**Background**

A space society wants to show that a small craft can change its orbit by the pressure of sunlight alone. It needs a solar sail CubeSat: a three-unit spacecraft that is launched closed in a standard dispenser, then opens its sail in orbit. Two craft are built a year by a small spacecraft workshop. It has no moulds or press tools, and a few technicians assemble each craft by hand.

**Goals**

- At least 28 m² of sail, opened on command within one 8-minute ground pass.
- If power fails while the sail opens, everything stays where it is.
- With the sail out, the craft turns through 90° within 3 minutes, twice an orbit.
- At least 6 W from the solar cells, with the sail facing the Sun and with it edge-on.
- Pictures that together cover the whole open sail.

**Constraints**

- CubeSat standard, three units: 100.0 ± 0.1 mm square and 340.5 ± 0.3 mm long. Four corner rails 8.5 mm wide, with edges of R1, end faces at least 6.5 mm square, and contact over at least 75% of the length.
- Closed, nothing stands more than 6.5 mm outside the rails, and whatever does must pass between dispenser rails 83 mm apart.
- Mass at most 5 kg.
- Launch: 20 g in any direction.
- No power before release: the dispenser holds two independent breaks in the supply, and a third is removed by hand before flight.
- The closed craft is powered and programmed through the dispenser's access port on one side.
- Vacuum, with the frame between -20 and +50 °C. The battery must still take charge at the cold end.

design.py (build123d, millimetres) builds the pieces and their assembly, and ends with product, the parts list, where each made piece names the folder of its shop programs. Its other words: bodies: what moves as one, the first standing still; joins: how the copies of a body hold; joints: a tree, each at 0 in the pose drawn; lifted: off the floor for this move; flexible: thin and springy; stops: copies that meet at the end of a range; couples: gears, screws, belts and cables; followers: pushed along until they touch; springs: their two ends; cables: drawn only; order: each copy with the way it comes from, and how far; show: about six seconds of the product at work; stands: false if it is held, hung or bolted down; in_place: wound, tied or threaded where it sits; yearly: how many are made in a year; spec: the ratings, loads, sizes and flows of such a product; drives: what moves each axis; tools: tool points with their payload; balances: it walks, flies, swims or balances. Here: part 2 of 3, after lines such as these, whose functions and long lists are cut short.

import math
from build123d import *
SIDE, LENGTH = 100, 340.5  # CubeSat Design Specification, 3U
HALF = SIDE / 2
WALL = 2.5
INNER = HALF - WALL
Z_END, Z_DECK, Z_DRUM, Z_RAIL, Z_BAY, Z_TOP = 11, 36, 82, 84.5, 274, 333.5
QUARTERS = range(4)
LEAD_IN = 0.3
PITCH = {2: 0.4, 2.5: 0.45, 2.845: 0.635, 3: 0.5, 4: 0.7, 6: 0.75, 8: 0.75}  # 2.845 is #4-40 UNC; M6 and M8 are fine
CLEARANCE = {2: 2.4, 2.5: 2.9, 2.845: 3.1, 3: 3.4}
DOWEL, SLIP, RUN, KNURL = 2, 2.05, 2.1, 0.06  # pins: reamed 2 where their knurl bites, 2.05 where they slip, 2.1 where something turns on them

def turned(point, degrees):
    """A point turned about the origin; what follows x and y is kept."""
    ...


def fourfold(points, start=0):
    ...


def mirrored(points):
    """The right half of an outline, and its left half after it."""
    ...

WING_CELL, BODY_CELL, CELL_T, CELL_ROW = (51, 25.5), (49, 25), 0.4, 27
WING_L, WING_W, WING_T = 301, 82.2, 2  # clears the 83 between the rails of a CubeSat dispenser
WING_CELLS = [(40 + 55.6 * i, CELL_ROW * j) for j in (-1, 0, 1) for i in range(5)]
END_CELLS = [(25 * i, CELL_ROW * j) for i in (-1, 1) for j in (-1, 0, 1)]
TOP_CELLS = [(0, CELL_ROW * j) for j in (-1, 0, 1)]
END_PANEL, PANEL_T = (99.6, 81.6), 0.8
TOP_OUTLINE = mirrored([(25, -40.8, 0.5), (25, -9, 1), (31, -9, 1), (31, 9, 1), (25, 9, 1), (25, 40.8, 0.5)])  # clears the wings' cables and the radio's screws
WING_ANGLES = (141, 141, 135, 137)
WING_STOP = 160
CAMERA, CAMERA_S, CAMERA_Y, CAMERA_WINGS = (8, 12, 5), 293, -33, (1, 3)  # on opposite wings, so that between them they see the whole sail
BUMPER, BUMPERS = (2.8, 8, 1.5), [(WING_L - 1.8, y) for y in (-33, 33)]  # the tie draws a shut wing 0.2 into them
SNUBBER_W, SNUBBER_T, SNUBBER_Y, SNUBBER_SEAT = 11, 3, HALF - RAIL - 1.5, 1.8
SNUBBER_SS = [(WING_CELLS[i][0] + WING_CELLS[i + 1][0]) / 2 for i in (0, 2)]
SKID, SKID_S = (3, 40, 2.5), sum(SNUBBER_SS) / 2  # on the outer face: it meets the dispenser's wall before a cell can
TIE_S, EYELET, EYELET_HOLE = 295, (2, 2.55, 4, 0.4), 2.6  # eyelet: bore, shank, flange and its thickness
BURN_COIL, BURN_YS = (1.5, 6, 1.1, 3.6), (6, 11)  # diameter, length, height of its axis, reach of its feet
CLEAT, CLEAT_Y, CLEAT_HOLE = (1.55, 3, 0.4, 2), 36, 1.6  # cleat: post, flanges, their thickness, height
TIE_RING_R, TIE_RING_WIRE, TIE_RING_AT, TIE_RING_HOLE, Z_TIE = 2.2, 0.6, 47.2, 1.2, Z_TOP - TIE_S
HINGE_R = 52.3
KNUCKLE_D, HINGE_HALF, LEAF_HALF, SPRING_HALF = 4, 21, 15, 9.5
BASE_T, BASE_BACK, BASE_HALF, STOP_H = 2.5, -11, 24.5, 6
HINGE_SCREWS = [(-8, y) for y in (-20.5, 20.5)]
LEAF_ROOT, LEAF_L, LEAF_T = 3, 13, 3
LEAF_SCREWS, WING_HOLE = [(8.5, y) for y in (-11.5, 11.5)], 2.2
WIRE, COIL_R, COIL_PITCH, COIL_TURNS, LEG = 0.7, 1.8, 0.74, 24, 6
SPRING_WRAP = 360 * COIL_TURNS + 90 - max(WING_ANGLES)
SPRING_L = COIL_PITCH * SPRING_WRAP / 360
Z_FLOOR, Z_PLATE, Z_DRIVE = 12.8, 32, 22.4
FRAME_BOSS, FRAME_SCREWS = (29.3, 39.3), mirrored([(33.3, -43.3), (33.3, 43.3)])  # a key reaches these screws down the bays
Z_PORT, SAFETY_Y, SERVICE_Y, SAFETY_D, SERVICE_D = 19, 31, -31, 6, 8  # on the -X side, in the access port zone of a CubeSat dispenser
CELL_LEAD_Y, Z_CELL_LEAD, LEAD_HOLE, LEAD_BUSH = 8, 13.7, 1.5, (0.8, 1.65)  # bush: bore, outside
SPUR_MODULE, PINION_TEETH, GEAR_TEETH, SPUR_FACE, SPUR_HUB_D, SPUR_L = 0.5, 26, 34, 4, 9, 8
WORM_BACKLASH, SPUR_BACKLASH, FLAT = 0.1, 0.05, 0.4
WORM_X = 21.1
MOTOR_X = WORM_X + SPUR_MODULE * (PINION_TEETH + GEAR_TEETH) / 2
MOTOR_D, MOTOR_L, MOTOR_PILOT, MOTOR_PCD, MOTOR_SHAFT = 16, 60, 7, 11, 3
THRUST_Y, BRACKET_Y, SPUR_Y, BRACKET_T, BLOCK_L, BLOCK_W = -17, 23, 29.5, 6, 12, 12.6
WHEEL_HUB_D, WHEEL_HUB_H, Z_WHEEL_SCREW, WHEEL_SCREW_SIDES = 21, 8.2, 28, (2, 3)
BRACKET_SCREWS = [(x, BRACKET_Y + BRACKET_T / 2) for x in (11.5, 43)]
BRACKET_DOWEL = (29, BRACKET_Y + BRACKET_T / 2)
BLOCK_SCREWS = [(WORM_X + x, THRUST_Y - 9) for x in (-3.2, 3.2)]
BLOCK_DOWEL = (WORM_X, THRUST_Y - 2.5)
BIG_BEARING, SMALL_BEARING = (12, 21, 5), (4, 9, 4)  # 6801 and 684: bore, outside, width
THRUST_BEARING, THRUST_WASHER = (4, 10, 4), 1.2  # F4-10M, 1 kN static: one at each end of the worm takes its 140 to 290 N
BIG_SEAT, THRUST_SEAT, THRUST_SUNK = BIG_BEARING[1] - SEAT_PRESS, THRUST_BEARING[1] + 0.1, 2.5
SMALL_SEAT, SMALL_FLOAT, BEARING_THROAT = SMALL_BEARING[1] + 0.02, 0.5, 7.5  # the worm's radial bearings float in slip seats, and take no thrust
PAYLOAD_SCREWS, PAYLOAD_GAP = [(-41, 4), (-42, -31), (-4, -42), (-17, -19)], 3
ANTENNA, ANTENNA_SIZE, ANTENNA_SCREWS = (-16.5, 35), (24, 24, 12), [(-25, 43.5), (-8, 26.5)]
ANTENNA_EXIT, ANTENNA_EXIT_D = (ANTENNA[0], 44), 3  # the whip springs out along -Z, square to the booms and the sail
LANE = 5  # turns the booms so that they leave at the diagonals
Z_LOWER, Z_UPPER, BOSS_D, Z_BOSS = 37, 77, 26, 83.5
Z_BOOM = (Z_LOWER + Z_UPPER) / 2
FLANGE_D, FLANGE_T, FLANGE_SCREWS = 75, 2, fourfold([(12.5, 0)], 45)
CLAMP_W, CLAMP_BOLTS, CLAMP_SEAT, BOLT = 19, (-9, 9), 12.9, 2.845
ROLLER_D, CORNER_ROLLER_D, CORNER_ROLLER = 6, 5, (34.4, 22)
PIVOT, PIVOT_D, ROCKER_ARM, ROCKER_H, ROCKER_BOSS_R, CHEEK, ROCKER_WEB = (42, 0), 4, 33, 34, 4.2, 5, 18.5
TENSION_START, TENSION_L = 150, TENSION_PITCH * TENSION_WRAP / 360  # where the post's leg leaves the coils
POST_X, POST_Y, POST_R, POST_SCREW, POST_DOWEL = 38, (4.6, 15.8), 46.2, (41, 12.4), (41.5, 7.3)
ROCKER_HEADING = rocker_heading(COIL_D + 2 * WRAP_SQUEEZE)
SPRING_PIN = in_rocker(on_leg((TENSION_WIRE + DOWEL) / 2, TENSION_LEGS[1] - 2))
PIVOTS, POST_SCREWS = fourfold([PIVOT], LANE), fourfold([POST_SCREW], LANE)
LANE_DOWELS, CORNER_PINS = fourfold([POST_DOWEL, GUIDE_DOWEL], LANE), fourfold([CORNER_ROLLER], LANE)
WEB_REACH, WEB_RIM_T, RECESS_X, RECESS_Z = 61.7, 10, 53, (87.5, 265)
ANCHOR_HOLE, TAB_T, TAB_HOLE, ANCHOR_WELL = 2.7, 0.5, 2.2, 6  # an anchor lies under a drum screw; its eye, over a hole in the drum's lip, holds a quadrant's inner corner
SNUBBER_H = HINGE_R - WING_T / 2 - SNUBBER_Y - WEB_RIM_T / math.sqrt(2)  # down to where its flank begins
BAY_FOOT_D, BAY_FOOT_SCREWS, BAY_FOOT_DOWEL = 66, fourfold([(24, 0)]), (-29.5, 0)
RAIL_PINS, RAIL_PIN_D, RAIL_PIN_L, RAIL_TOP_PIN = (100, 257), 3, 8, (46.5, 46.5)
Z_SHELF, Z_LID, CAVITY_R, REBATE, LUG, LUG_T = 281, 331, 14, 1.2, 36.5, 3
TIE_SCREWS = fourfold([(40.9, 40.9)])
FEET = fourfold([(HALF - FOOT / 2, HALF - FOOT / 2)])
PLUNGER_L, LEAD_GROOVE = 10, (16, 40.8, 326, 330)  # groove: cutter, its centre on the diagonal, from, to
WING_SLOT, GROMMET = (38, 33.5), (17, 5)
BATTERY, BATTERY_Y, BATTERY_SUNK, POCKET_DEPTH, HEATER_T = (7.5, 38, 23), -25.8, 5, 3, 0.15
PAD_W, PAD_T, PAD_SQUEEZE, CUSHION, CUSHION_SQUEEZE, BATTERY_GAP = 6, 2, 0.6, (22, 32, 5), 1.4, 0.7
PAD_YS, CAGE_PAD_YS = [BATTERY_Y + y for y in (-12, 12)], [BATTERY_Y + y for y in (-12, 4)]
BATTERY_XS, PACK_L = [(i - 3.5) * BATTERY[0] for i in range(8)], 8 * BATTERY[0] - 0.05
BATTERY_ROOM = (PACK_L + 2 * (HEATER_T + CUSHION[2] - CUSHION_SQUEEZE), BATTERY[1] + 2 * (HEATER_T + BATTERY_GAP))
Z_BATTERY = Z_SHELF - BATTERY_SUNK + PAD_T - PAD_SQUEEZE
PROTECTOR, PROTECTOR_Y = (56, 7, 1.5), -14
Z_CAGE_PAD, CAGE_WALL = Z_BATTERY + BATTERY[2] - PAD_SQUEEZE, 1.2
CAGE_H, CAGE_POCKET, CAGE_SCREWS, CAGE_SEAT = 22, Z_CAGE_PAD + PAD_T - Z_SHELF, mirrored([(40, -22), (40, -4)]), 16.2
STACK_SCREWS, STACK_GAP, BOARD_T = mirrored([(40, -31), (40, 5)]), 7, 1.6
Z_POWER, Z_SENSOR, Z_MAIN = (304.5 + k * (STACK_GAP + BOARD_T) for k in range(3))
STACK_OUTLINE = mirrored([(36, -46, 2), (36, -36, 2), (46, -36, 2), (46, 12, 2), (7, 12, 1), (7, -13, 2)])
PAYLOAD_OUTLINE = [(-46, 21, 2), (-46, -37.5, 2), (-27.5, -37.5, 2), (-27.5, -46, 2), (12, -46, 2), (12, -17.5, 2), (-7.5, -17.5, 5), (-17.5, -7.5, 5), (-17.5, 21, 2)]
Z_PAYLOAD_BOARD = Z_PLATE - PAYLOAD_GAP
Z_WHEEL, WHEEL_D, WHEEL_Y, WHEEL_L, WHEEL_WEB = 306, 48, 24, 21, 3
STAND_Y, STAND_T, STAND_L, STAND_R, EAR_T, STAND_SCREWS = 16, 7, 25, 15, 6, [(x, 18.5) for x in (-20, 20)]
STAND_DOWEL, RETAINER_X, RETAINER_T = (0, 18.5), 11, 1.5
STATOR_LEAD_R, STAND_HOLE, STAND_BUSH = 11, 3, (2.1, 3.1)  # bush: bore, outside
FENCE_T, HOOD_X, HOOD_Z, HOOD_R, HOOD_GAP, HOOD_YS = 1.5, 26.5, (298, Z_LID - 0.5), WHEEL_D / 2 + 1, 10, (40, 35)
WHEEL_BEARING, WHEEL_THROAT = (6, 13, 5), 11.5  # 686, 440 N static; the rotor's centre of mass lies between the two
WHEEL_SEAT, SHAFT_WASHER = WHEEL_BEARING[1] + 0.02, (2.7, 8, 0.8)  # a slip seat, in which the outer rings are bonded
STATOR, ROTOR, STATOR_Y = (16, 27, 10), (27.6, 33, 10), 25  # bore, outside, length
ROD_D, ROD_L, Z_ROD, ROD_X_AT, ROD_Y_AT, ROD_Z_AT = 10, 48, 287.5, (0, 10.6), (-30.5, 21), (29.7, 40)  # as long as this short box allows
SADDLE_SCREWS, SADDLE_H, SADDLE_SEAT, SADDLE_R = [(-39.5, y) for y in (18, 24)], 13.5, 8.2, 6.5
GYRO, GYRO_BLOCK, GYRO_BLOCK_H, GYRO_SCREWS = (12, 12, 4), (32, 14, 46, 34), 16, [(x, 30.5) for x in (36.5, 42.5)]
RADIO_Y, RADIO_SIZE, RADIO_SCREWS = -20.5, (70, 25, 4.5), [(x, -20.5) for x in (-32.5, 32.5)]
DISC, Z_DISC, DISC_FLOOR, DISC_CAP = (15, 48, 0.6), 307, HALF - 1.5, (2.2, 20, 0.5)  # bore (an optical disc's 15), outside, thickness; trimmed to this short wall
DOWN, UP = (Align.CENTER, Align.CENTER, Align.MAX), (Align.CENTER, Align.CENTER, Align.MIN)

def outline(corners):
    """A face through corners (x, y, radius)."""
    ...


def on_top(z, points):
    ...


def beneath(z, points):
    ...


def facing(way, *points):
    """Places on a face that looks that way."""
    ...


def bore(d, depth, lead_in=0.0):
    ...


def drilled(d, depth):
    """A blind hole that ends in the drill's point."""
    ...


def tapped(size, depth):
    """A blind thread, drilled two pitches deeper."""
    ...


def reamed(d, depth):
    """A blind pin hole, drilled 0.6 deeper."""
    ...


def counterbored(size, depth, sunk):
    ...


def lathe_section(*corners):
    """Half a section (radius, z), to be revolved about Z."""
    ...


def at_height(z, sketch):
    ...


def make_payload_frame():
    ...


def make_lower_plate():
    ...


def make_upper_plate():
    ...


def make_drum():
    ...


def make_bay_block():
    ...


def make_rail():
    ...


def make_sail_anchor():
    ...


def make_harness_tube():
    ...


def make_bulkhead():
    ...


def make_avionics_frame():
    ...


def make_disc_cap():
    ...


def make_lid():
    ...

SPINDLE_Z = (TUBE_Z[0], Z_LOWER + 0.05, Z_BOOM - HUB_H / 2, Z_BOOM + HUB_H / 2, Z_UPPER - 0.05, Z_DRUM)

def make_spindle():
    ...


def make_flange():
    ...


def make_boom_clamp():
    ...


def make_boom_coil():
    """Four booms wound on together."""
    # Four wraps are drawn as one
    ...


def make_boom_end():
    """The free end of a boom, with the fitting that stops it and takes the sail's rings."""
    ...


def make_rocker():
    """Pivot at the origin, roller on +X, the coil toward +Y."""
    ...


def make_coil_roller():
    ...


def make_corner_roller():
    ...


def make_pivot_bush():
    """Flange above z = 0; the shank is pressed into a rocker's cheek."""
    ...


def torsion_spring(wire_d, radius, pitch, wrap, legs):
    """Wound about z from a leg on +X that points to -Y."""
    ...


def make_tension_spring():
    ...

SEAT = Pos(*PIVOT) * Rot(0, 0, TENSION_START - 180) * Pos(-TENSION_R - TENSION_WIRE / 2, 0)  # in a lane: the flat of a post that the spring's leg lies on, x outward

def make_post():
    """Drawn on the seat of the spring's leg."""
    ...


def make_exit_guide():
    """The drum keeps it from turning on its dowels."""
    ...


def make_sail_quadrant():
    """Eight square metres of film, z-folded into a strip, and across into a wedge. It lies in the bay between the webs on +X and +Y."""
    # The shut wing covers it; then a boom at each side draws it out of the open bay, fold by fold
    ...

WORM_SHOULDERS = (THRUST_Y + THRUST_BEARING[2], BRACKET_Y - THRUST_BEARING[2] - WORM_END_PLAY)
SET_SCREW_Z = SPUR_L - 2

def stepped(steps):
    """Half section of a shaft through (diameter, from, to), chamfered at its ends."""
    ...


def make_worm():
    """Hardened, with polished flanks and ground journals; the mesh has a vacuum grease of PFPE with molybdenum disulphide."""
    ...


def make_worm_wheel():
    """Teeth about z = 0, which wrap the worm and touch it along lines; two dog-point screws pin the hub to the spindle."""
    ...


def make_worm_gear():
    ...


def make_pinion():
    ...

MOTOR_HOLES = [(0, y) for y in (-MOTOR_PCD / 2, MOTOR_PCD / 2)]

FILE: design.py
def make_gear_motor():  # motor, gearbox and encoder as one case
    with BuildPart() as motor:
        Cylinder(MOTOR_D / 2, MOTOR_L, align=DOWN)
        Cylinder(MOTOR_PILOT / 2 - 0.01, 1, align=UP)
        with Locations((0, 0, 1)):
            bore(MOTOR_SHAFT + 0.05, 9)
            with Locations((0, 0, -9)):
                bore(8.1, 3.1)
        with on_top(0, MOTOR_HOLES):
            bore(2, 4)
    return motor.part


def make_motor_shaft():
    with BuildPart() as shaft:
        revolve(stepped([(8, -11.05, -8.05), (MOTOR_SHAFT, -8.05, 14)]), Axis.Z)
        with Locations((0, FLAT - MOTOR_SHAFT / 2, 5)):
            Box(6, 1, 10, align=(Align.CENTER, Align.MAX, Align.MIN), mode=Mode.SUBTRACT)
    return shaft.part


DRIVE_H, DRIVE_SEAT, BRACKET_X = Z_PLATE - Z_FLOOR - 0.6, 16, (8, 14.5, 40.3, 46.3)


def worm_seats(throat):
    """A thrust bearing's recess, the radial bearing's seat under it, and room for the shaft."""
    bore(THRUST_SEAT, THRUST_SUNK, LEAD_IN)
    bore(SMALL_SEAT, THRUST_SUNK + SMALL_BEARING[2] + 2 * SMALL_FLOAT)
    bore(BEARING_THROAT, THRUST_SUNK + throat)


def make_motor_bracket():
    with BuildPart() as bracket:
        (x0, x1, x2, x3), seat, low = BRACKET_X, Z_PLATE - DRIVE_SEAT, Z_PLATE - DRIVE_H
        with BuildSketch(Plane.XZ.offset(-BRACKET_Y)):
            Polygon((x0, Z_PLATE), (x0, seat), (x1, seat), (x1, low), (x2, low), (x2, seat), (x3, seat), (x3, Z_PLATE), align=None)
        extrude(amount=-BRACKET_T)
        with facing((0, -1, 0), (WORM_X, BRACKET_Y, Z_DRIVE)):
            Cylinder(BLOCK_W / 2, THRUST_SUNK, align=UP)
        with facing((0, -1, 0), (WORM_X, BRACKET_Y - THRUST_SUNK, Z_DRIVE)):
            worm_seats(BRACKET_T)
        with facing((0, -1, 0), (MOTOR_X, BRACKET_Y, Z_DRIVE)):
            bore(MOTOR_PILOT, BRACKET_T, LEAD_IN)
        with facing((0, 1, 0), *[(MOTOR_X, BRACKET_Y + BRACKET_T, Z_DRIVE + z) for _, z in MOTOR_HOLES]):
            bore(CLEARANCE[2], BRACKET_T)
        with Locations((MOTOR_X, BRACKET_Y + BRACKET_T, Z_DRIVE)):
            Box(4.4, 3, 30, align=(Align.CENTER, Align.MAX, Align.CENTER), mode=Mode.SUBTRACT)  # sinks the motor's screws
        with on_top(Z_PLATE, BRACKET_SCREWS):
            bore(CLEARANCE[2.5], DRIVE_SEAT)
        with on_top(Z_PLATE, [BRACKET_DOWEL]):
            reamed(SLIP, 3.2)
    return bracket.part


def make_thrust_block():
    with BuildPart() as block:
        with Locations((WORM_X, THRUST_Y + THRUST_SUNK, Z_PLATE)):
            Box(BLOCK_W, BLOCK_L + THRUST_SUNK, DRIVE_SEAT, align=(Align.CENTER, Align.MAX, Align.MAX))
        with facing((0, 1, 0), (WORM_X, THRUST_Y + THRUST_SUNK, Z_DRIVE)):
            worm_seats(SMALL_BEARING[2] + 2)
        with on_top(Z_PLATE, BLOCK_SCREWS):
            bore(CLEARANCE[2.5], DRIVE_SEAT)
        with on_top(Z_PLATE, [BLOCK_DOWEL]):
            reamed(SLIP, 3.2)
    return block.part


def make_antenna():
    with BuildPart() as cassette:
        with BuildSketch(Plane.XY.offset(Z_PLATE)):
            with Locations(ANTENNA):
                RectangleRounded(*ANTENNA_SIZE[:2], 3)
        extrude(amount=-ANTENNA_SIZE[2])
        with Locations((*ANTENNA_EXIT, Z_FLOOR + 0.2)):
            Cylinder(ANTENNA_EXIT_D / 2 + 0.75, Z_PLATE - Z_FLOOR - 1, align=UP)  # guides the whip to the hole in the floor
        with beneath(Z_FLOOR + 0.2, [ANTENNA_EXIT]):
            bore(ANTENNA_EXIT_D - 0.5, 3)
        with on_top(Z_PLATE, ANTENNA_SCREWS):
            bore(2.7, ANTENNA_SIZE[2])
    return cassette.part


# ---- Wings ---------------------------------------------------------------------------------------------------------------
def board(corners, thickness, holes=(), d=2.7):
    with BuildPart() as bare:
        extrude(outline(corners), thickness)
        if holes:
            with on_top(thickness, holes):
                bore(d, thickness)
    return bare.part


WING_OUTLINE = [(x, y, r) for y, x, r in mirrored([(WING_W / 2, WING_L, 0.5), (WING_W / 2, 0, 0.5), (HINGE_HALF + 0.3, 0, 0), (HINGE_HALF + 0.3, LEAF_ROOT, 1)])]


def make_wing_panel():
    """x runs out from the hinge; the underside faces the body when the wing is shut."""
    with BuildPart() as wing:
        add(board(WING_OUTLINE, WING_T))
        for d, points in ((WING_HOLE, LEAF_SCREWS), (EYELET_HOLE, [(TIE_S, 0)]), (CLEAT_HOLE, [(TIE_S, CLEAT_Y)])):
            with on_top(WING_T, points):
                bore(d, WING_T)
    return wing.part


def plain_outline(size):
    return mirrored([(size[0] / 2, -size[1] / 2, 1), (size[0] / 2, size[1] / 2, 1)])


def make_end_panel():
    return board(plain_outline(END_PANEL), PANEL_T)


def make_top_panel():
    return board(TOP_OUTLINE, PANEL_T)


def make_hinge_base():
    """The pin lies on y, x points outward, and the lid is at z = 0."""
    wall = HALF - HINGE_R
    with BuildPart() as base:
        with Locations((wall, 0, 0)):
            Box(wall - BASE_BACK, 2 * BASE_HALF, BASE_T, align=(Align.MAX, Align.CENTER, Align.MIN))
            Box(3, 2 * LEAF_HALF, STOP_H, align=(Align.MAX, Align.CENTER, Align.MIN))  # the stop
        for y in (-HINGE_HALF, LEAF_HALF + 0.1):
            with BuildSketch(Plane.XZ.offset(-y)):
                Circle(KNUCKLE_D / 2)
                Rectangle(3, KNUCKLE_D / 2, align=(Align.MAX, Align.MIN))
            extrude(amount=LEAF_HALF + 0.1 - HINGE_HALF)
        for hand in (1, -1):
            with facing((0, hand, 0), (0, hand * HINGE_HALF, 0)):
                bore(DOWEL, HINGE_HALF, 0.2)
        with facing((1, 0, 0), (wall, -SPRING_L / 2, COIL_R + WIRE / 2 - 0.5)):
            drilled(1, LEG - 1.5)  # the spring's leg
        with on_top(BASE_T, HINGE_SCREWS):
            bore(CLEARANCE[2.5], BASE_T)
    return base.part


LEAF_TOP = WING_T / 2 + LEAF_T
LEAF_HEEL = (LEAF_TOP * -math.cos(math.radians(WING_STOP)) - (HINGE_R - HALF)) / math.sin(math.radians(WING_STOP))  # meets the stop


def make_hinge_leaf():
    """The pin lies on y, and x runs out along the wing, whose edge is set against a shoulder that squares it."""
    r = KNUCKLE_D / 2
    touch = turned((r, 0), math.degrees(math.atan2(LEAF_TOP, LEAF_HEEL) + math.acos(r / math.hypot(LEAF_TOP, LEAF_HEEL))))
    with BuildPart() as leaf:
        with BuildSketch(Plane.XZ):
            Circle(r)
            Polygon((0, 0), (LEAF_ROOT, 0), (LEAF_ROOT, WING_T / 2), (LEAF_L, WING_T / 2), (LEAF_L, LEAF_TOP), (LEAF_HEEL, LEAF_TOP), touch, align=None)
        extrude(amount=LEAF_HALF, both=True)
        with BuildSketch():
            with Locations((LEAF_ROOT - 5, 0)):
                RectangleRounded(10, 2 * SPRING_HALF, 1.1)
        extrude(amount=5, both=True, mode=Mode.SUBTRACT)
        with BuildSketch():
            with Locations((LEAF_ROOT, SPRING_L / 2 - 0.1)):
                SlotOverall(2 * (LEG - 1.5), 1.6)  # the spring's leg
        extrude(amount=COIL_R + WIRE / 2, mode=Mode.SUBTRACT)
        for hand in (1, -1):
            with facing((0, hand, 0), (0, hand * LEAF_HALF, 0)):
                bore(RUN, LEAF_HALF, 0.2)
        with on_top(LEAF_TOP, LEAF_SCREWS):
            bore(2, LEAF_T)
    return leaf.part


def make_hinge_spring():
    return torsion_spring(WIRE, COIL_R, COIL_PITCH, SPRING_WRAP, (LEG, LEG))


def make_wing_bumper():
    with BuildPart() as bumper:
        with BuildSketch():
            RectangleRounded(*BUMPER[:2], 1)
        extrude(amount=BUMPER[2])
    return bumper.part


def make_wing_snubber():
    """Its foot lies on x, and its sloping flank bears on the rim of a web."""
    crest = SNUBBER_H + SNUBBER_SEAT
    with BuildPart() as snubber:
        with BuildSketch():
            Polygon((-SNUBBER_W, 0), (0, 0), (0, SNUBBER_H), (-SNUBBER_SEAT, crest), (-2 * SNUBBER_SEAT, crest), (-SNUBBER_W, 0.8), align=None)
        extrude(amount=SNUBBER_T / 2, both=True)
    return snubber.part


def make_wing_skid():
    """Its foot lies on x, and its ends are ramped."""
    thickness, length, height = SKID
    with BuildPart() as skid:
        with BuildSketch():
            Polygon(*mirrored([(length / 2, 0), (length / 2, 1), (length / 2 - 4, height)]), align=None)
        extrude(amount=thickness / 2, both=True)
    return skid.part


def make_line_eyelet():
    hole, shank, flange, thickness = EYELET
    with BuildPart() as eyelet:
        Cylinder(shank / 2, WING_T, align=DOWN)
        Cylinder(flange / 2, thickness, align=UP)
        with Locations((0, 0, thickness)):
            bore(hole, WING_T + thickness, LEAD_IN)
    return eyelet.part


def make_burn_coil():
    """Wound on a ceramic rod, which bears the line. It stands clear of the board on its two feet, so that its heat goes into the line."""
    d, length, height, reach = BURN_COIL
    with BuildPart() as coil:
        with Locations((0, 0, height)):
            Cylinder(d / 2, length, rotation=(0, 90, 0))
        with Locations((-reach, 0, 0), (reach, 0, 0)):
            Box(2 * reach - length, 1.2, height + 0.5, align=UP)
    return coil.part


def make_tie_cleat():
    """A turret terminal, on which the taut tie is hitched."""
    post, flange, thickness, height = CLEAT
    with BuildPart() as cleat:
        with Locations((0, 0, height)):
            Cylinder(post / 2, height + WING_T, align=DOWN)
        with Locations((0, 0, thickness), (0, 0, height)):
            Cylinder(flange / 2, thickness, align=DOWN)
    return cleat.part


def make_tie_ring():  # its overlap is not drawn
    with BuildPart() as split_ring:
        Torus(TIE_RING_R, TIE_RING_WIRE / 2)
    return split_ring.part


def slab(length, width, height):
    with BuildPart() as part:
        Box(length, width, height, align=UP)
    return part.part


def make_wing_cell():
    return slab(*WING_CELL, CELL_T)


def make_body_cell():
    return slab(*BODY_CELL, CELL_T)


def make_camera():
    with BuildPart() as camera:
        Box(*CAMERA, align=UP)
        with Locations((0, 0, CAMERA[2])):
            Cylinder(3.5, 3, align=UP)
        fillet(camera.edges().group_by(Axis.Z)[-1], 2)
    return camera.part


# ---- Avionics -----------------------------------------------------------------------------------------------------
def make_battery():
    with BuildPart() as cell:
        with BuildSketch():
            RectangleRounded(BATTERY[0] - 0.05, BATTERY[1], 3.2)
        extrude(amount=BATTERY[2])
    return cell.part


def make_battery_pad():
    return slab(PACK_L, PAD_W, PAD_T)


def make_battery_cushion():
    return slab(*CUSHION)


def make_battery_wrap():
    """A film heater, which also binds the cells."""
    length, width, tape = PACK_L, BATTERY[1], HEATER_T
    with BuildPart() as wrap:
        with BuildSketch():
            RectangleRounded(length + 2 * tape, width + 2 * tape, 3.2 + tape)
            RectangleRounded(length, width, 3.2, mode=Mode.SUBTRACT)
        extrude(amount=BATTERY[2])
    return wrap.part


def make_battery_cage():
    (x, back), (_, front) = STACK_SCREWS[0], STACK_SCREWS[1]
    room = BATTERY_ROOM
    y0, y1, side = BATTERY_Y - room[1] / 2 - CAGE_WALL, BATTERY_Y + room[1] / 2 + CAGE_WALL, room[0] / 2 + 1.7
    with BuildPart() as cage:
        plan = outline(mirrored([(side, y0, 4), (side, back - 4, 3.2), (x + 4, back - 4, 3), (x + 4, front + 4, 3), (side + 0.4, front + 4, 3), (side + 0.4, y1, 3.2)]))
        extrude(at_height(Z_SHELF, plan), CAGE_H)
        with on_top(Z_SHELF + CAGE_H, STACK_SCREWS):
            Cylinder(3, Z_POWER - Z_SHELF - CAGE_H, align=UP)
        with BuildSketch(Plane.XY.offset(Z_SHELF)):
            with Locations((0, BATTERY_Y)):
                RectangleRounded(*room, 3.2)
        extrude(amount=CAGE_POCKET, mode=Mode.SUBTRACT)
        with BuildSketch(Plane.XY.offset(Z_SHELF)):
            with Locations((0, PROTECTOR_Y)):
                RectangleRounded(room[0] - 2, PROTECTOR[1] + 1.5, 3.2)  # for the cells' tabs and their protector
        extrude(amount=CAGE_H, mode=Mode.SUBTRACT)
        with on_top(Z_POWER, STACK_SCREWS):
            tapped(2.5, 7)
        with on_top(Z_SHELF + CAGE_H, CAGE_SCREWS):
            counterbored(2.5, CAGE_H, CAGE_H - CAGE_SEAT)
    return cage.part


def make_power_board():
    return board(STACK_OUTLINE, BOARD_T, STACK_SCREWS)


def make_sensor_board():
    return board(STACK_OUTLINE, BOARD_T, STACK_SCREWS)


def make_main_board():
    return board(STACK_OUTLINE, BOARD_T, STACK_SCREWS)


def flipped(points):
    """The payload board hangs face down, turned over about Y."""
    return [(-p[0], *p[1:]) for p in points]


def make_payload_board():
    return board(flipped(PAYLOAD_OUTLINE), BOARD_T, flipped(PAYLOAD_SCREWS))


def make_wheel_stand():
    ear, face, (low, high) = STAND_SCREWS[1][0] + 3.5, STAND_Y + STAND_T, HOOD_Z
    with BuildPart() as stand:
        upright = outline(mirrored([(ear, Z_SHELF, 0), (ear, Z_SHELF + EAR_T, 0), (STAND_R, Z_SHELF + EAR_T, 2.1), (STAND_R, Z_WHEEL + STAND_R, 12)]))
        extrude(Plane.XZ.offset(-STAND_Y) * upright, STAND_T, dir=(0, 1, 0))
        fence = outline(mirrored([(ear, Z_SHELF, 0), (ear, low - 3, 6.2), (HOOD_X, low, 0), (HOOD_X, high, 2)]))
        extrude(Plane.XZ.offset(-face) * fence, FENCE_T, dir=(0, -1, 0))
        for hand, end in zip((-1, 1), HOOD_YS):
            with BuildSketch(Plane.XZ.offset(-face)):
                add(fence)
                with Locations((hand * (HOOD_X + HOOD_GAP) / 2, (low + high) / 2)):
                    Rectangle(HOOD_X - HOOD_GAP, high - low, mode=Mode.INTERSECT)
                with Locations((0, Z_WHEEL)):
                    Circle(HOOD_R, mode=Mode.SUBTRACT)
            extrude(amount=end - face, dir=(0, 1, 0))
        with facing((0, 1, 0), (0, STAND_Y, Z_WHEEL)):
            Cylinder(STATOR[0] / 2 + 1, STATOR_Y - STAND_Y, align=UP)
            Cylinder(STATOR[0] / 2 - 0.02, STAND_L, align=UP)
        chamfer(stand.edges().group_by(Axis.Y)[-1], LEAD_IN)
        with Locations((0, STAND_Y, Z_SHELF)):
            Box(20, STAND_Y - ROD_X_AT[1] + SADDLE_R, SADDLE_H, align=(Align.CENTER, Align.MAX, Align.MIN))
        with facing((0, -1, 0), (0, STAND_Y, Z_WHEEL)):
            bore(WHEEL_SEAT, JOURNAL_Y - STAND_Y, LEAD_IN)
            bore(WHEEL_THROAT, STAND_L)
        with facing((0, -1, 0), (0, STAND_Y, Z_WHEEL + STATOR_LEAD_R)):
            bore(STAND_HOLE, STAND_T)
        with facing((0, -1, 0), *[(x, STAND_Y, Z_WHEEL) for x in (-RETAINER_X, RETAINER_X)]):
            bore(2, STAND_T)
        with facing((1, 0, 0), (10, ROD_X_AT[1], Z_ROD)):
            bore(ROD_D + 0.1, 20)
        with on_top(Z_SHELF + EAR_T, STAND_SCREWS):
            bore(CLEARANCE[2.5], EAR_T)
        with beneath(Z_SHELF, [STAND_DOWEL]):
            reamed(SLIP, 3.2)
    return stand.part


WEB_Y = WHEEL_Y + WHEEL_L - WHEEL_WEB
JOURNAL_Y, SHAFT_END = STAND_Y + STAND_L - 1, STAND_Y + 0.2
SHAFT_STEPS = [(WHEEL_BEARING[0], SHAFT_END, JOURNAL_Y), (8, JOURNAL_Y, WEB_Y), (6.03, WEB_Y, WEB_Y + WHEEL_WEB)]
SPACER_L = JOURNAL_Y - STAND_Y - 2 * WHEEL_BEARING[2]


def make_flywheel():
    """Balanced to G1 with its shaft and rotor."""
    out, seat, c, y0, y1 = WHEEL_D / 2, ROTOR[1] / 2 + 0.02, 0.5, WHEEL_Y, WHEEL_Y + WHEEL_L
    with BuildPart() as wheel:
        revolve(lathe_section((seat + c, y0), (out - c, y0), (out, y0 + c), (out, y1 - c), (out - c, y1), (3, y1), (3, WEB_Y + LEAD_IN), (3 + LEAD_IN, WEB_Y), (seat - 1.5, WEB_Y),
                              (seat - 1.5, STATOR_Y + ROTOR[2]), (seat, STATOR_Y + ROTOR[2]), (seat, y0 + c)), Axis.Z)
    return wheel.part


def make_wheel_shaft():
    with BuildPart() as shaft:
        revolve(stepped(SHAFT_STEPS), Axis.Z)
        with beneath(SHAFT_END, [(0, 0)]):
            tapped(2.5, 6)
    return shaft.part


def ring(inside, outside, length):
    with BuildPart() as part:
        Cylinder(outside / 2, length, align=UP)
        Cylinder(inside / 2, length, align=UP, mode=Mode.SUBTRACT)
    return part.part


def make_bearing_spacer():
    """Between the outer rings. It is matched to the shaft's spacer for 40 N of preload, back to back, so that the rotor has no play to hammer in."""
    return ring(WHEEL_THROAT, WHEEL_BEARING[1] - 0.05, SPACER_L)


def make_shaft_spacer():
    """Between the inner rings, which the screw in the shaft's end clamps to it."""
    return ring(WHEEL_BEARING[0] + 0.05, SHAFT_STEPS[1][0], SPACER_L)


def make_bearing_retainer():
    """Shuts the outer rings and their spacer in."""
    with BuildPart() as retainer:
        with BuildSketch():
            RectangleRounded(2 * RETAINER_X + 6, 17, 3)
            Circle(WHEEL_THROAT / 2, mode=Mode.SUBTRACT)
            with GridLocations(2 * RETAINER_X, 1, 2, 1):
                Circle(TAB_HOLE / 2, mode=Mode.SUBTRACT)
        extrude(amount=RETAINER_T)
    return retainer.part


def make_torque_rod():
    with BuildPart() as rod:
        Cylinder(ROD_D / 2, ROD_L)
        chamfer(rod.edges().filter_by(GeomType.CIRCLE), 0.8)
    return rod.part


def make_rod_saddle():
    x, y = ROD_Y_AT
    with BuildPart() as saddle:
        with Locations((x + SADDLE_R, y, Z_SHELF)):
            Box(19, 13, SADDLE_H, align=(Align.MAX, Align.CENTER, Align.MIN))
        with facing((0, 1, 0), (x, y + 6.5, Z_ROD)):
            bore(ROD_D + 0.1, 13, LEAD_IN)
        with on_top(Z_SHELF + SADDLE_H, SADDLE_SCREWS):
            counterbored(2.5, SADDLE_H, SADDLE_H - SADDLE_SEAT)
    return saddle.part


def make_gyro_block():
    """Three square faces for the gyros, and a foot for the rod along Z."""
    x0, y0, x1, y1 = GYRO_BLOCK
    (x, y), r = ROD_Z_AT, SADDLE_R
    with BuildPart() as block:
        plan = outline([(x0, y0, 0), (x1, y0, 0), (x1, y1, 2), (x + r, y1, 3.2), (x + r, y + r, 6), (x - r, y + r, 6), (x - r, y - 6, 2), (x0, y - 11, 3.2)])
        extrude(at_height(Z_SHELF, plan), GYRO_BLOCK_H)
        with on_top(Z_SHELF + GYRO_BLOCK_H, [ROD_Z_AT]):
            bore(ROD_D + 0.1, GYRO_BLOCK_H, LEAD_IN)
        with on_top(Z_SHELF + GYRO_BLOCK_H, GYRO_SCREWS):
            counterbored(2.5, GYRO_BLOCK_H, GYRO_BLOCK_H - SADDLE_SEAT)
    return block.part


def make_radio():
    with BuildPart() as radio:
        with BuildSketch(Plane.XY.offset(Z_LID)):
            with Locations((0, RADIO_Y)):
                RectangleRounded(*RADIO_SIZE[:2], 2)
        extrude(amount=-RADIO_SIZE[2])
        with on_top(Z_LID, RADIO_SCREWS):
            bore(2, RADIO_SIZE[2])
    return radio.part


def make_grommet():
    with BuildPart() as grommet:
        with BuildSketch():
            SlotOverall(*GROMMET, rotation=90)
            SlotOverall(GROMMET[0] - 2, GROMMET[1] - 2, rotation=90, mode=Mode.SUBTRACT)
        extrude(amount=Z_TOP - Z_LID)
    return grommet.part


def panel_fitting(thread, mouth):
    """A socket or switch that screws into the wall."""
    with BuildPart() as fitting:
        Cylinder(thread / 2 + 1, 1.5, align=UP)
        Cylinder(thread / 2, 5, align=DOWN)
        with Locations((0, 0, 1.5)):
            bore(mouth, 5)
    return fitting.part


def make_plunger():
    """Switch or separation spring in a foot, its face flush at z = 0."""
    # Its tip, which the dispenser pushes in, is drawn as part of it
    with BuildPart() as plunger:
        Cylinder(2, PLUNGER_L, align=DOWN)
        Cylinder(1, 1.2, align=UP)
        fillet(plunger.edges().group_by(Axis.Z)[-1], 0.6)
    return plunger.part


# ---- Standard parts ----------------------------------------------------------------------------------------------------------
HEAD_D = {2: 3.8, 2.5: 4.5, 2.845: 4.65, 3: 5.5}
KEY = {2: 1.5, 2.5: 2, 2.845: 2.4, 3: 2.5}


def add_socket(across, top, depth):
    with BuildSketch(Plane.XY.offset(top)) as socket:
        RegularPolygon(across / 2, 6, major_radius=False)
    extrude(socket.sketch, -depth, mode=Mode.SUBTRACT)


def cap_screw(size, length):
    with BuildPart() as screw:
        Cylinder(HEAD_D[size] / 2, size, align=UP)
        Cylinder(size / 2, length, align=DOWN)
        add_socket(KEY[size], size, size / 2)
    return screw.part


def sunk_screw(size, length):
    with BuildPart() as screw:
        Cone(size / 2, 1.12 * size, 0.62 * size, align=DOWN)
        Cylinder(size / 2, length, align=DOWN)
        add_socket(0.65 * size, 0, 0.4 * size)
    return screw.part


def button_screw(length):
    with BuildPart() as screw:
        Cylinder(2.35, 1.4, align=UP)
        fillet(screw.edges().group_by(Axis.Z)[-1], 1.2)
        Cylinder(1.25, length, align=DOWN)
        add_socket(1.5, 1.4, 1)
    return screw.part


def low_head_screw(length):
    with BuildPart() as screw:
        Cylinder(2, 0.6, align=UP)
        Cylinder(1, length, align=DOWN)
        add_socket(1.3, 0.6, 1.2)
    return screw.part


def set_screw(size, length):
    with BuildPart() as screw:
        Cylinder(size / 2, length, align=DOWN)
        add_socket(size / 2, 0, size / 2)
    return screw.part


def make_dog_screw():
    with BuildPart() as screw:
        Cylinder(1.5, 4.5, align=DOWN)
        Cylinder(1, 6, align=DOWN)
        add_socket(1.5, 0, 1.5)
    return screw.part


def pin(d, length, knurled):
    with BuildPart() as dowel:
        Cylinder(d / 2, length, align=UP)
        chamfer(dowel.edges().filter_by(GeomType.CIRCLE), d / 10)
        with Locations((0, 0, d / 10)):
            Cylinder((d + KNURL) / 2, knurled - d / 10, align=UP)  # the knurl's ridges are drawn as a band
    return dowel.part


def bearing_rings(sizes):
    inside, outside, width = sizes
    rim = 0.32 * (outside - inside)
    return ring(inside, inside + rim, width), ring(inside + rim + 0.1, outside, width)


def make_thrust_race():
    """The washer that turns with the shaft, with its balls and their cage drawn as a ring"""
    inside, outside, height = THRUST_BEARING
    with BuildPart() as race:
        add(ring(inside, outside - 0.2, THRUST_WASHER))
        add(ring(inside + 0.6, outside - 0.6, height - THRUST_WASHER - 0.05))
    return race.part


# ---- Where everything stands -------------------------------------------------------------------------------------------------
LOWEST = math.radians(WING_ANGLES[2])
AXIS_HEIGHT = HINGE_R + WING_L * math.sin(LOWEST) - WING_T / 2 * math.cos(LOWEST) + 1.6
CRAFT = Pos(LENGTH, 0, AXIS_HEIGHT) * Rot(0, -90, 0)
SIDES = [CRAFT * Rot(0, 0, 90 * k) for k in QUARTERS]
LANES = [side * Rot(0, 0, LANE) * Pos(0, 0, Z_BOOM) for side in SIDES]
HINGES = [side * Pos(HINGE_R, 0, Z_TOP) for side in SIDES]
WINGS = [hinge * Rot(0, 90 - angle, 0) for hinge, angle in zip(HINGES, WING_ANGLES)]
OVER, ALONG_X, ALONG_Y = Rot(180, 0, 0), Rot(0, 90, 0), Plane((0, 0, 0), x_dir=(-1, 0, 0), z_dir=(0, 1, 0)).location

ROCKERS = [lane * Pos(*PIVOT) * Rot(0, 0, ROCKER_HEADING) * OVER for lane in LANES]
SEATS = [lane * SEAT for lane in LANES]
WEBS = [side * Rot(0, 0, 45) for side in SIDES]
ANCHORS = [lane * Plane((*POST_SCREW, Z_DRUM - Z_BOOM), x_dir=Vector(PIVOT) - Vector(POST_SCREW), z_dir=(0, 0, 1)).location for lane in LANES]
WORM = CRAFT * Pos(WORM_X, 0, Z_DRIVE) * ALONG_Y
MOTOR = CRAFT * Pos(MOTOR_X, BRACKET_Y, Z_DRIVE) * ALONG_Y
MOTOR_OUTPUT = MOTOR * Rot(0, 0, 180 / PINION_TEETH)
WHEEL = CRAFT * Pos(0, 0, Z_WHEEL) * ALONG_Y
DISC_SEAT = CRAFT * Pos(0, DISC_FLOOR, Z_DISC) * ALONG_Y
PINION, WORM_GEAR = MOTOR_OUTPUT * Pos(0, 0, SPUR_Y - BRACKET_Y), WORM * Pos(0, 0, SPUR_Y)


def upright(z, points):
    return [CRAFT * Pos(x, y, z) for x, y in points]


def hanging(z, points):
    return [place * OVER for place in upright(z, points)]


def on_each(frames, *places):
    return [frame * place for frame in frames for place in places]


SPINDLE_BEARINGS = [*hanging(Z_LOWER, [(0, 0)]), *upright(Z_UPPER, [(0, 0)])]
WORM_BEARINGS = [WORM * Pos(0, 0, THRUST_Y - SMALL_FLOAT) * OVER, WORM * Pos(0, 0, BRACKET_Y + SMALL_FLOAT)]
THRUST_BEARINGS = [WORM * Pos(0, 0, WORM_SHOULDERS[0]) * OVER, WORM * Pos(0, 0, WORM_SHOULDERS[1])]
THRUST_FLOORS = [WORM * Pos(0, 0, THRUST_Y) * OVER, WORM * Pos(0, 0, BRACKET_Y)]
WHEEL_BEARINGS = [WHEEL * Pos(0, 0, y) for y in (JOURNAL_Y - WHEEL_BEARING[2], STAND_Y)]
GYRO_X0, GYRO_Y0, GYRO_X1, _ = GYRO_BLOCK
GYRO_X, GYRO_Y, Z_GYRO = (GYRO_X0 + GYRO_X1) / 2, GYRO_Y0 + GYRO[1] / 2 + 0.5, Z_SHELF + GYRO_BLOCK_H / 2
Z_ROD_MIDDLE = (Z_SHELF + Z_LID) / 2

PLACES = {
    "Payload frame": [CRAFT], "Lower plate": [CRAFT], "Upper plate": [CRAFT], "Drum": [CRAFT * Rot(0, 0, LANE)], "Bay block": WEBS[:1], "Rail": SIDES,
    "Harness tube": [CRAFT], "Bulkhead": [CRAFT], "Avionics frame": [CRAFT], "Lid": [CRAFT], "Sail quadrant": WEBS,
    "Sail anchor": ANCHORS,
    "Frame screw": upright(Z_DECK, FRAME_SCREWS),
    "Bay screw": upright(RECESS_Z[0], BAY_FOOT_SCREWS),
    "Tie screw": upright(Z_SHELF + LUG_T, TIE_SCREWS),
    "Rail pin": on_each(WEBS, *[Pos(WEB_REACH + RAIL_PIN_L / 2, 0, z) * Rot(0, -90, 0) for z in RAIL_PINS]),
    "Rail set screw": on_each(WEBS, *[Pos(WEB_REACH - 2.2, RAIL_PIN_D / 2 + 3, z) * Rot(-90, 0, 0) for z in RAIL_PINS]),
    "Long dowel": [*upright(Z_BAY - 4, fourfold([RAIL_TOP_PIN])), *upright(Z_PLATE, LANE_DOWELS)],
    "Dowel": [*upright(Z_UPPER - 3, LANE_DOWELS), *hanging(Z_PLATE + 3, [BRACKET_DOWEL, BLOCK_DOWEL]), *upright(Z_DRUM - 3, [BAY_FOOT_DOWEL]), *upright(Z_SHELF - 3, [STAND_DOWEL])],
    "Foot switch": upright(LENGTH, FEET[:2]), "Separation spring": upright(LENGTH, FEET[2:]),
    # Spool
    "Spindle": [CRAFT], "Boom coil": upright(Z_BOOM, [(0, 0)]), "Boom end": LANES,
    "Flange": [*hanging(SPINDLE_Z[2], [(0, 0)]), *upright(SPINDLE_Z[3], [(0, 0)])],
    "Flange screw": [*hanging(SPINDLE_Z[2] - FLANGE_T, FLANGE_SCREWS), *upright(SPINDLE_Z[3] + FLANGE_T, FLANGE_SCREWS)],
    "Boom clamp": on_each(SIDES, Pos(0, 0, Z_BOOM)),
    "Clamp bolt": on_each(SIDES, *[Pos(CLAMP_SEAT, 0, Z_BOOM + z) * ALONG_X for z in CLAMP_BOLTS]),
    "Spindle bearing outer ring": SPINDLE_BEARINGS, "Spindle bearing inner ring": SPINDLE_BEARINGS,
    # Tensioners and exits
    "Rocker": ROCKERS, "Coil roller": on_each(ROCKERS, Pos(ROCKER_ARM, 0)),
    "Rocker pin": on_each(ROCKERS, Pos(ROCKER_ARM, 0, -16), Pos(*SPRING_PIN, -16)),
    "Pivot bush": on_each(ROCKERS, Pos(0, 0, ROCKER_H / 2), OVER * Pos(0, 0, ROCKER_H / 2)), "Pivot pin": on_each(LANES, Pos(*PIVOT, -22.5)),
    "Post": SEATS, "Tension spring": on_each(LANES, Pos(*PIVOT, -TENSION_L / 2) * Rot(0, 0, TENSION_START)),
    "Post screw": hanging(Z_PLATE + 2.6, POST_SCREWS), "Drum screw": upright(Z_DRUM + TAB_T, POST_SCREWS),
    "Exit guide": LANES, "Corner roller": on_each(LANES, Pos(*CORNER_ROLLER)), "Corner pin": on_each(LANES, Pos(*CORNER_ROLLER, -22.5)),
    # Drive
    "Worm": [WORM], "Worm wheel": upright(Z_DRIVE, [(0, 0)]), "Worm gear": [WORM_GEAR], "Pinion": [PINION], "Gear motor": [MOTOR], "Motor shaft": [MOTOR_OUTPUT],
    "Motor bracket": [CRAFT], "Thrust block": [CRAFT], "Small bearing outer ring": WORM_BEARINGS, "Small bearing inner ring": WORM_BEARINGS,
    "Thrust bearing shaft washer": THRUST_BEARINGS, "Thrust bearing housing washer": on_each(THRUST_FLOORS, Pos(0, 0, -THRUST_WASHER)),
    "Wheel set screw": [SIDES[k] * Pos(WHEEL_HUB_D / 2, 0, Z_WHEEL_SCREW) * ALONG_X for k in WHEEL_SCREW_SIDES],
    "Gear set screw": [gear * Pos(0, FLAT - shaft / 2 - 3, SET_SCREW_Z) * Rot(90, 0, 0) for gear, shaft in ((WORM_GEAR, SMALL_BEARING[0]), (PINION, MOTOR_SHAFT))],
    "Motor screw": [MOTOR * Pos(x, y, BRACKET_T - 3) for x, y in MOTOR_HOLES],
    "Bracket screw": hanging(Z_PLATE - DRIVE_SEAT, [*BRACKET_SCREWS, *BLOCK_SCREWS]),
    # Payload
    "Payload board": [CRAFT * Pos(0, 0, Z_PAYLOAD_BOARD) * Rot(0, 180, 0)], "Board spacer": hanging(Z_PLATE, PAYLOAD_SCREWS),
    "Board screw": hanging(Z_PAYLOAD_BOARD - BOARD_T, PAYLOAD_SCREWS),
    "Antenna": [CRAFT], "Antenna screw": hanging(Z_PLATE - ANTENNA_SIZE[2], ANTENNA_SCREWS),
    "Lead bush": on_each(SIDES, Pos(INNER, CELL_LEAD_Y, Z_CELL_LEAD) * ALONG_X),
    "Safety switch": [CRAFT * Pos(-HALF, SAFETY_Y, Z_PORT) * Rot(0, -90, 0)], "Service socket": [CRAFT * Pos(-HALF, SERVICE_Y, Z_PORT) * Rot(0, -90, 0)],
    "End panel": upright(Z_END - PANEL_T, [(0, 0)]), "Top panel": [CRAFT * Pos(0, 0, Z_TOP + PANEL_T) * Rot(0, 180, 0)],
    "End cell": hanging(Z_END - PANEL_T, END_CELLS),
    "Body cell": [*on_each(SIDES, Pos(HALF, 0, (Z_END + Z_DECK) / 2) * ALONG_X * Rot(0, 0, 90)), *upright(Z_TOP + PANEL_T, TOP_CELLS)],
    # Wings
    "Wing panel": on_each(WINGS, Pos(0, 0, -WING_T / 2)), "Hinge base": HINGES, "Hinge leaf": WINGS,
    "Wing cell": on_each(WINGS, *[face * Pos(x, y, WING_T / 2) for face in (Pos(), OVER) for x, y in WING_CELLS]),
    "Hinge spring": [hinge * Rot(0, (max(WING_ANGLES) - angle) / 2, 0) * Plane((0, -SPRING_L / 2, 0), x_dir=(0, 0, 1), z_dir=(0, 1, 0)).location for hinge, angle in zip(HINGES, WING_ANGLES)],
    "Hinge pin": on_each(HINGES, Pos(0, -20, 0) * ALONG_Y),
    "Hinge screw": on_each(HINGES, *[Pos(x, y, BASE_T) for x, y in HINGE_SCREWS]),
    "Wing screw": on_each(WINGS, *[Pos(x, y, -WING_T / 2) * OVER for x, y in LEAF_SCREWS]),
    "Wing bumper": on_each(WINGS, *[Pos(x, y, -WING_T / 2) * OVER for x, y in BUMPERS]),
    "Wing snubber": on_each(WINGS, *[Plane((s, hand * SNUBBER_Y, -WING_T / 2), x_dir=(0, hand, 0), z_dir=(-hand, 0, 0)).location for s in SNUBBER_SS for hand in (1, -1)]),
    "Wing skid": on_each(WINGS, Plane((SKID_S, 0, WING_T / 2), x_dir=(0, 1, 0), z_dir=(1, 0, 0)).location),
    "Line eyelet": on_each(WINGS, Pos(TIE_S, 0, WING_T / 2)), "Burn coil": on_each(WINGS, *[Pos(TIE_S, y, WING_T / 2) for y in BURN_YS]),
    "Tie cleat": on_each(WINGS, Pos(TIE_S, CLEAT_Y, WING_T / 2)), "Tie ring": on_each(SIDES, Pos(TIE_RING_AT, 0, Z_TIE)),
    "Camera": [WINGS[n - 1] * Pos(CAMERA_S, CAMERA_Y, -WING_T / 2) * OVER for n in CAMERA_WINGS],
    # Avionics
    "Battery": upright(Z_BATTERY, [(x, BATTERY_Y) for x in BATTERY_XS]),
    "Battery pad": [*upright(Z_SHELF - BATTERY_SUNK, [(0, y) for y in PAD_YS]), *upright(Z_CAGE_PAD, [(0, y) for y in CAGE_PAD_YS])],
    "Battery wrap": upright(Z_BATTERY, [(0, BATTERY_Y)]), "Battery protector": upright(Z_BATTERY + BATTERY[2], [(0, PROTECTOR_Y)]),
    "Battery cushion": [CRAFT * Pos(hand * (PACK_L / 2 + HEATER_T), BATTERY_Y, Z_BATTERY + BATTERY[2] / 2) * Rot(0, 90 * hand, 0) for hand in (1, -1)],
    "Battery cage": [CRAFT], "Cage screw": upright(Z_SHELF + CAGE_SEAT, CAGE_SCREWS),
    "Power board": upright(Z_POWER, [(0, 0)]), "Sensor board": upright(Z_SENSOR, [(0, 0)]), "Main board": upright(Z_MAIN, [(0, 0)]),
    "Stack spacer": [*upright(Z_POWER + BOARD_T, STACK_SCREWS), *upright(Z_SENSOR + BOARD_T, STACK_SCREWS)], "Stack screw": upright(Z_MAIN + BOARD_T, STACK_SCREWS),
    "Wheel stand": [CRAFT], "Stand screw": upright(Z_SHELF + EAR_T, STAND_SCREWS), "Flywheel": [WHEEL], "Wheel shaft": [WHEEL],
    "Stand bush": [CRAFT * Pos(0, STAND_Y, Z_WHEEL + STATOR_LEAD_R) * ALONG_Y], "Wheel stator": [WHEEL * Pos(0, 0, STATOR_Y)], "Wheel rotor": [WHEEL * Pos(0, 0, STATOR_Y)],
    "Wheel bearing outer ring": WHEEL_BEARINGS, "Wheel bearing inner ring": WHEEL_BEARINGS,
    "Bearing spacer": [WHEEL * Pos(0, 0, STAND_Y + WHEEL_BEARING[2])], "Shaft spacer": [WHEEL * Pos(0, 0, STAND_Y + WHEEL_BEARING[2])],
    "Shaft washer": [WHEEL * Pos(0, 0, STAND_Y) * OVER], "Shaft screw": [WHEEL * Pos(0, 0, STAND_Y - SHAFT_WASHER[2]) * OVER],
    "Bearing retainer": [WHEEL * Pos(0, 0, STAND_Y) * OVER], "Retainer screw": [WHEEL * Pos(x, 0, STAND_Y - RETAINER_T) * OVER for x in (-RETAINER_X, RETAINER_X)],
    "Torque rod": [CRAFT * Pos(*ROD_X_AT, Z_ROD) * ALONG_X, CRAFT * Pos(*ROD_Y_AT, Z_ROD) * ALONG_Y, CRAFT * Pos(*ROD_Z_AT, Z_ROD_MIDDLE)],
    "Rod saddle": [CRAFT], "Gyro block": [CRAFT], "Block screw": upright(Z_SHELF + SADDLE_SEAT, [*SADDLE_SCREWS, *GYRO_SCREWS]),
    "Gyro": [CRAFT * Pos(GYRO_X0, GYRO_Y, Z_GYRO) * Rot(0, -90, 0), CRAFT * Pos(GYRO_X, GYRO_Y0, Z_GYRO) * Rot(90, 0, 0), CRAFT * Pos(GYRO_X, GYRO_Y, Z_SHELF + GYRO_BLOCK_H)],
    "Radio": [CRAFT], "Radio screw": upright(Z_TOP, RADIO_SCREWS), "Grommet": on_each(SIDES, Pos(*WING_SLOT, Z_LID)),
    "Data disc": [DISC_SEAT], "Disc cap": [DISC_SEAT * Pos(0, 0, DISC[2])], "Disc screw": [DISC_SEAT * Pos(0, 0, DISC[2] + DISC_CAP[2])],
}


def placed(name, piece):
    return [place * piece for place in PLACES[name]]


if __name__ == "__main__":
    big_inner, big_outer = bearing_rings(BIG_BEARING)
    small_inner, small_outer = bearing_rings(SMALL_BEARING)
    wheel_inner, wheel_outer = bearing_rings(WHEEL_BEARING)
    assembly = Compound(children=[
        *placed("Payload frame", make_payload_frame()),  # Payload frame
        *placed("Lower plate", make_lower_plate()),  # Lower plate
        *placed("Upper plate", make_upper_plate()),  # Upper plate
        *placed("Drum", make_drum()),  # Drum
        *placed("Bay block", make_bay_block()),  # Bay block
        *placed("Rail", make_rail()),  # Rail
        *placed("Harness tube", make_harness_tube()),  # Harness tube
        *placed("Bulkhead", make_bulkhead()),  # Bulkhead
        *placed("Avionics frame", make_avionics_frame()),  # Avionics frame
        *placed("Lid", make_lid()),  # Lid
        *placed("Disc cap", make_disc_cap()),  # Disc cap
        *placed("Spindle", make_spindle()),  # Spindle
        *placed("Flange", make_flange()),  # Flange
        *placed("Boom clamp", make_boom_clamp()),  # Boom clamp
        *placed("Rocker", make_rocker()),  # Rocker
        *placed("Coil roller", make_coil_roller()),  # Coil roller
        *placed("Corner roller", make_corner_roller()),  # Corner roller
        *placed("Pivot bush", make_pivot_bush()),  # Pivot bush
        *placed("Post", make_post()),  # Post
        *placed("Tension spring", make_tension_spring()),  # Tension spring
        *placed("Exit guide", make_exit_guide()),  # Exit guide
        *placed("Worm", make_worm()),  # Worm
        *placed("Worm wheel", make_worm_wheel()),  # Worm wheel
        *placed("Worm gear", make_worm_gear()),  # Worm gear
        *placed("Pinion", make_pinion()),  # Pinion
        *placed("Motor bracket", make_motor_bracket()),  # Motor bracket
        *placed("Thrust block", make_thrust_block()),  # Thrust block
        *placed("Wing panel", make_wing_panel()),  # Wing panel
        *placed("End panel", make_end_panel()),  # End panel
        *placed("Top panel", make_top_panel()),  # Top panel
        *placed("Hinge base", make_hinge_base()),  # Hinge base
        *placed("Hinge leaf", make_hinge_leaf()),  # Hinge leaf
        *placed("Hinge spring", make_hinge_spring()),  # Hinge spring
        *placed("Wing bumper", make_wing_bumper()),  # Wing bumper
        *placed("Wing snubber", make_wing_snubber()),  # Wing snubber
        *placed("Wing skid", make_wing_skid()),  # Wing skid
        *placed("Sail anchor", make_sail_anchor()),  # Sail anchor
        *placed("Bearing retainer", make_bearing_retainer()),  # Bearing retainer
        *placed("Battery cage", make_battery_cage()),  # Battery cage
        *placed("Battery pad", make_battery_pad()),  # Battery pad
        *placed("Battery cushion", make_battery_cushion()),  # Battery cushion
        *placed("Power board", make_power_board()),  # Power board
        *placed("Sensor board", make_sensor_board()),  # Sensor board
        *placed("Main board", make_main_board()),  # Main board
        *placed("Payload board", make_payload_board()),  # Payload board
        *placed("Wheel stand", make_wheel_stand()),  # Wheel stand
        *placed("Flywheel", make_flywheel()),  # Flywheel
        *placed("Wheel shaft", make_wheel_shaft()),  # Wheel shaft
        *placed("Bearing spacer", make_bearing_spacer()),  # Bearing spacer
        *placed("Shaft spacer", make_shaft_spacer()),  # Shaft spacer
        *placed("Rod saddle", make_rod_saddle()),  # Rod saddle
        *placed("Gyro block", make_gyro_block()),  # Gyro block
        *placed("Boom coil", make_boom_coil()),  # Boom coil
        *placed("Boom end", make_boom_end()),  # Boom end
        *placed("Sail quadrant", make_sail_quadrant()),  # Sail quadrant
        *placed("Gear motor", make_gear_motor()),  # Gear motor
        *placed("Motor shaft", make_motor_shaft()),  # Motor shaft
        *placed("Wheel stator", ring(*STATOR)),  # Wheel stator
        *placed("Wheel rotor", ring(*ROTOR)),  # Wheel rotor
        *placed("Wing cell", make_wing_cell()),  # Wing cell
        *placed("End cell", make_body_cell()),  # End cell
        *placed("Body cell", make_body_cell()),  # Body cell
        *placed("Camera", make_camera()),  # Camera
        *placed("Battery", make_battery()),  # Battery
        *placed("Battery wrap", make_battery_wrap()),  # Battery wrap
        *placed("Battery protector", slab(*PROTECTOR)),  # Battery protector
        *placed("Data disc", ring(*DISC)),  # Data disc
        *placed("Grommet", make_grommet()),  # Grommet
        *placed("Lead bush", ring(*LEAD_BUSH, WALL)),  # Lead bush
        *placed("Stand bush", ring(*STAND_BUSH, STAND_T)),  # Stand bush
        *placed("Line eyelet", make_line_eyelet()),  # Line eyelet
        *placed("Torque rod", make_torque_rod()),  # Torque rod
        *placed("Gyro", slab(*GYRO)),  # Gyro
        *placed("Radio", make_radio()),  # Radio
        *placed("Antenna", make_antenna()),  # Antenna
        *placed("Burn coil", make_burn_coil()),  # Burn coil
        *placed("Tie cleat", make_tie_cleat()),  # Tie cleat
        *placed("Tie ring", make_tie_ring()),  # Tie ring
        *placed("Foot switch", make_plunger()),  # Foot switch
        *placed("Separation spring", make_plunger()),  # Separation spring
        *placed("Safety switch", panel_fitting(SAFETY_D, 2.5)),  # Safety switch
        *placed("Service socket", panel_fitting(SERVICE_D, 5.5)),  # Service socket
        *placed("Spindle bearing outer ring", big_outer),  # Spindle bearing outer ring
        *placed("Spindle bearing inner ring", big_inner),  # Spindle bearing inner ring
        *placed("Small bearing outer ring", small_outer),  # Small bearing outer ring
        *placed("Small bearing inner ring", small_inner),  # Small bearing inner ring
        *placed("Thrust bearing housing washer", ring(THRUST_BEARING[0] + 0.2, THRUST_BEARING[1], THRUST_WASHER)),  # Thrust bearing housing washer
        *placed("Thrust bearing shaft washer", make_thrust_race()),  # Thrust bearing shaft washer
        *placed("Wheel bearing outer ring", wheel_outer),  # Wheel bearing outer ring
        *placed("Wheel bearing inner ring", wheel_inner),  # Wheel bearing inner ring
        *placed("Shaft washer", ring(*SHAFT_WASHER)),  # Shaft washer
        *placed("Board spacer", ring(2.7, 5, PAYLOAD_GAP)),  # Board spacer
        *placed("Stack spacer", ring(2.7, 5, STACK_GAP)),  # Stack spacer
        *placed("Clamp bolt", cap_screw(BOLT, 6.35)),  # Clamp bolt
        *placed("Frame screw", sunk_screw(3, 10)),  # Frame screw
        *placed("Bay screw", sunk_screw(3, 10)),  # Bay screw
        *placed("Tie screw", cap_screw(3, 16)),  # Tie screw
        *placed("Post screw", cap_screw(2.5, 8)),  # Post screw
        *placed("Drum screw", button_screw(10)),  # Drum screw
        *placed("Flange screw", sunk_screw(2, 6)),  # Flange screw
        *placed("Shaft screw", cap_screw(2.5, 6)),  # Shaft screw
        *placed("Motor screw", cap_screw(2, 6)),  # Motor screw
        *placed("Bracket screw", cap_screw(2.5, 20)),  # Bracket screw
        *placed("Board screw", cap_screw(2.5, 8)),  # Board screw
        *placed("Antenna screw", cap_screw(2.5, 16)),  # Antenna screw
        *placed("Hinge screw", cap_screw(2.5, 10)),  # Hinge screw
        *placed("Wing screw", low_head_screw(5)),  # Wing screw
        *placed("Disc screw", low_head_screw(3)),  # Disc screw
        *placed("Retainer screw", low_head_screw(5)),  # Retainer screw
        *placed("Cage screw", cap_screw(2.5, 20)),  # Cage screw
        *placed("Stack screw", cap_screw(2.5, 25)),  # Stack screw
        *placed("Stand screw", cap_screw(2.5, 10)),  # Stand screw
        *placed("Block screw", cap_screw(2.5, 12)),  # Block screw
        *placed("Radio screw", sunk_screw(2, 6)),  # Radio screw
        *placed("Rail set screw", set_screw(2, 3)),  # Rail set screw
        *placed("Gear set screw", set_screw(2, 3)),  # Gear set screw
        *placed("Wheel set screw", make_dog_screw()),  # Wheel set screw
        *placed("Rail pin", pin(3, 8, 3.5)),  # Rail pin
        *placed("Long dowel", pin(2, 8, 3.5)),  # Long dowel
        *placed("Dowel", pin(2, 6, 2.7)),  # Dowel
        *placed("Rocker pin", pin(2, 32, 3.5)),  # Rocker pin
        *placed("Corner pin", pin(2, 45, 2.3)),  # Corner pin
        *placed("Pivot pin", pin(PIVOT_D, 45, 2.3)),  # Pivot pin
        *placed("Hinge pin", pin(2, 40, 4)),  # Hinge pin
    ])


# ---- The product -------------------------------------------------------------------------------------------------------------
def point(frame, *xyz):
    return [round(v, 3) for v in (frame * Pos(*xyz)).position]


def way(frame, *xyz):
    return [round(v, 5) for v in ((frame * Pos(*xyz)).position - frame.position).normalized()]


def copies(name, *numbers):
    return [f"{name}-{n}" for n in numbers or range(1, len(PLACES[name]) + 1)]


def made(name, material, finish, **more):
    return {name: {"folder": name.lower().replace(" ", "_"), "material": material, "finish": finish, **more}}


def tap(size, start, end, male=False):
    return {"male": male, "d": size, "pitch": PITCH[size], "from": list(start), "to": list(end)}


def stainless(standard, finish="steel"):
    return {"bought": standard, "material": "stainless steel 304", "finish": finish}


def knurled_pin(d, length):
    return {"bought": f"dowel pin {d} x {length}, one end knurled, stainless", "material": STAINLESS, "finish": "steel"}


def low_head(length, finish="steel", plated=""):
    return {"bought": f"ultra-low head socket screw M2 x {length}, stainless{plated}", "finish": finish, "material": STAINLESS, "threads": [tap(2, (0, 0, 0), (0, 0, -length), True)]}


def put(name, *numbers, out=(0, 0, 1), travel=15, along=(), **more):
    """Steps that bring copies in from `out`, in the piece's own axes; `along` is the other part of the same unit."""
    ways = {}
    for copy in copies(name, *numbers):
        n = int(copy.rpartition("-")[2])
        ways.setdefault(tuple(v + 0.0 for v in way(PLACES[name][n - 1], *out)), []).extend([copy, *(f"{other}-{n}" for other in along)])
    return [{"put": names, "from": list(side), "travel": travel, **more} for side, names in ways.items()]


def one_by_one(name, *numbers, **how):
    return [step for n in numbers or range(1, len(PLACES[name]) + 1) for step in put(name, n, **how)]


def group(name, steps, side, travel):
    """Built aside, then brought in from that side."""
    return [{"group": name, "steps": steps}, {"put": [f"@{name}"], "from": side, "travel": travel}]
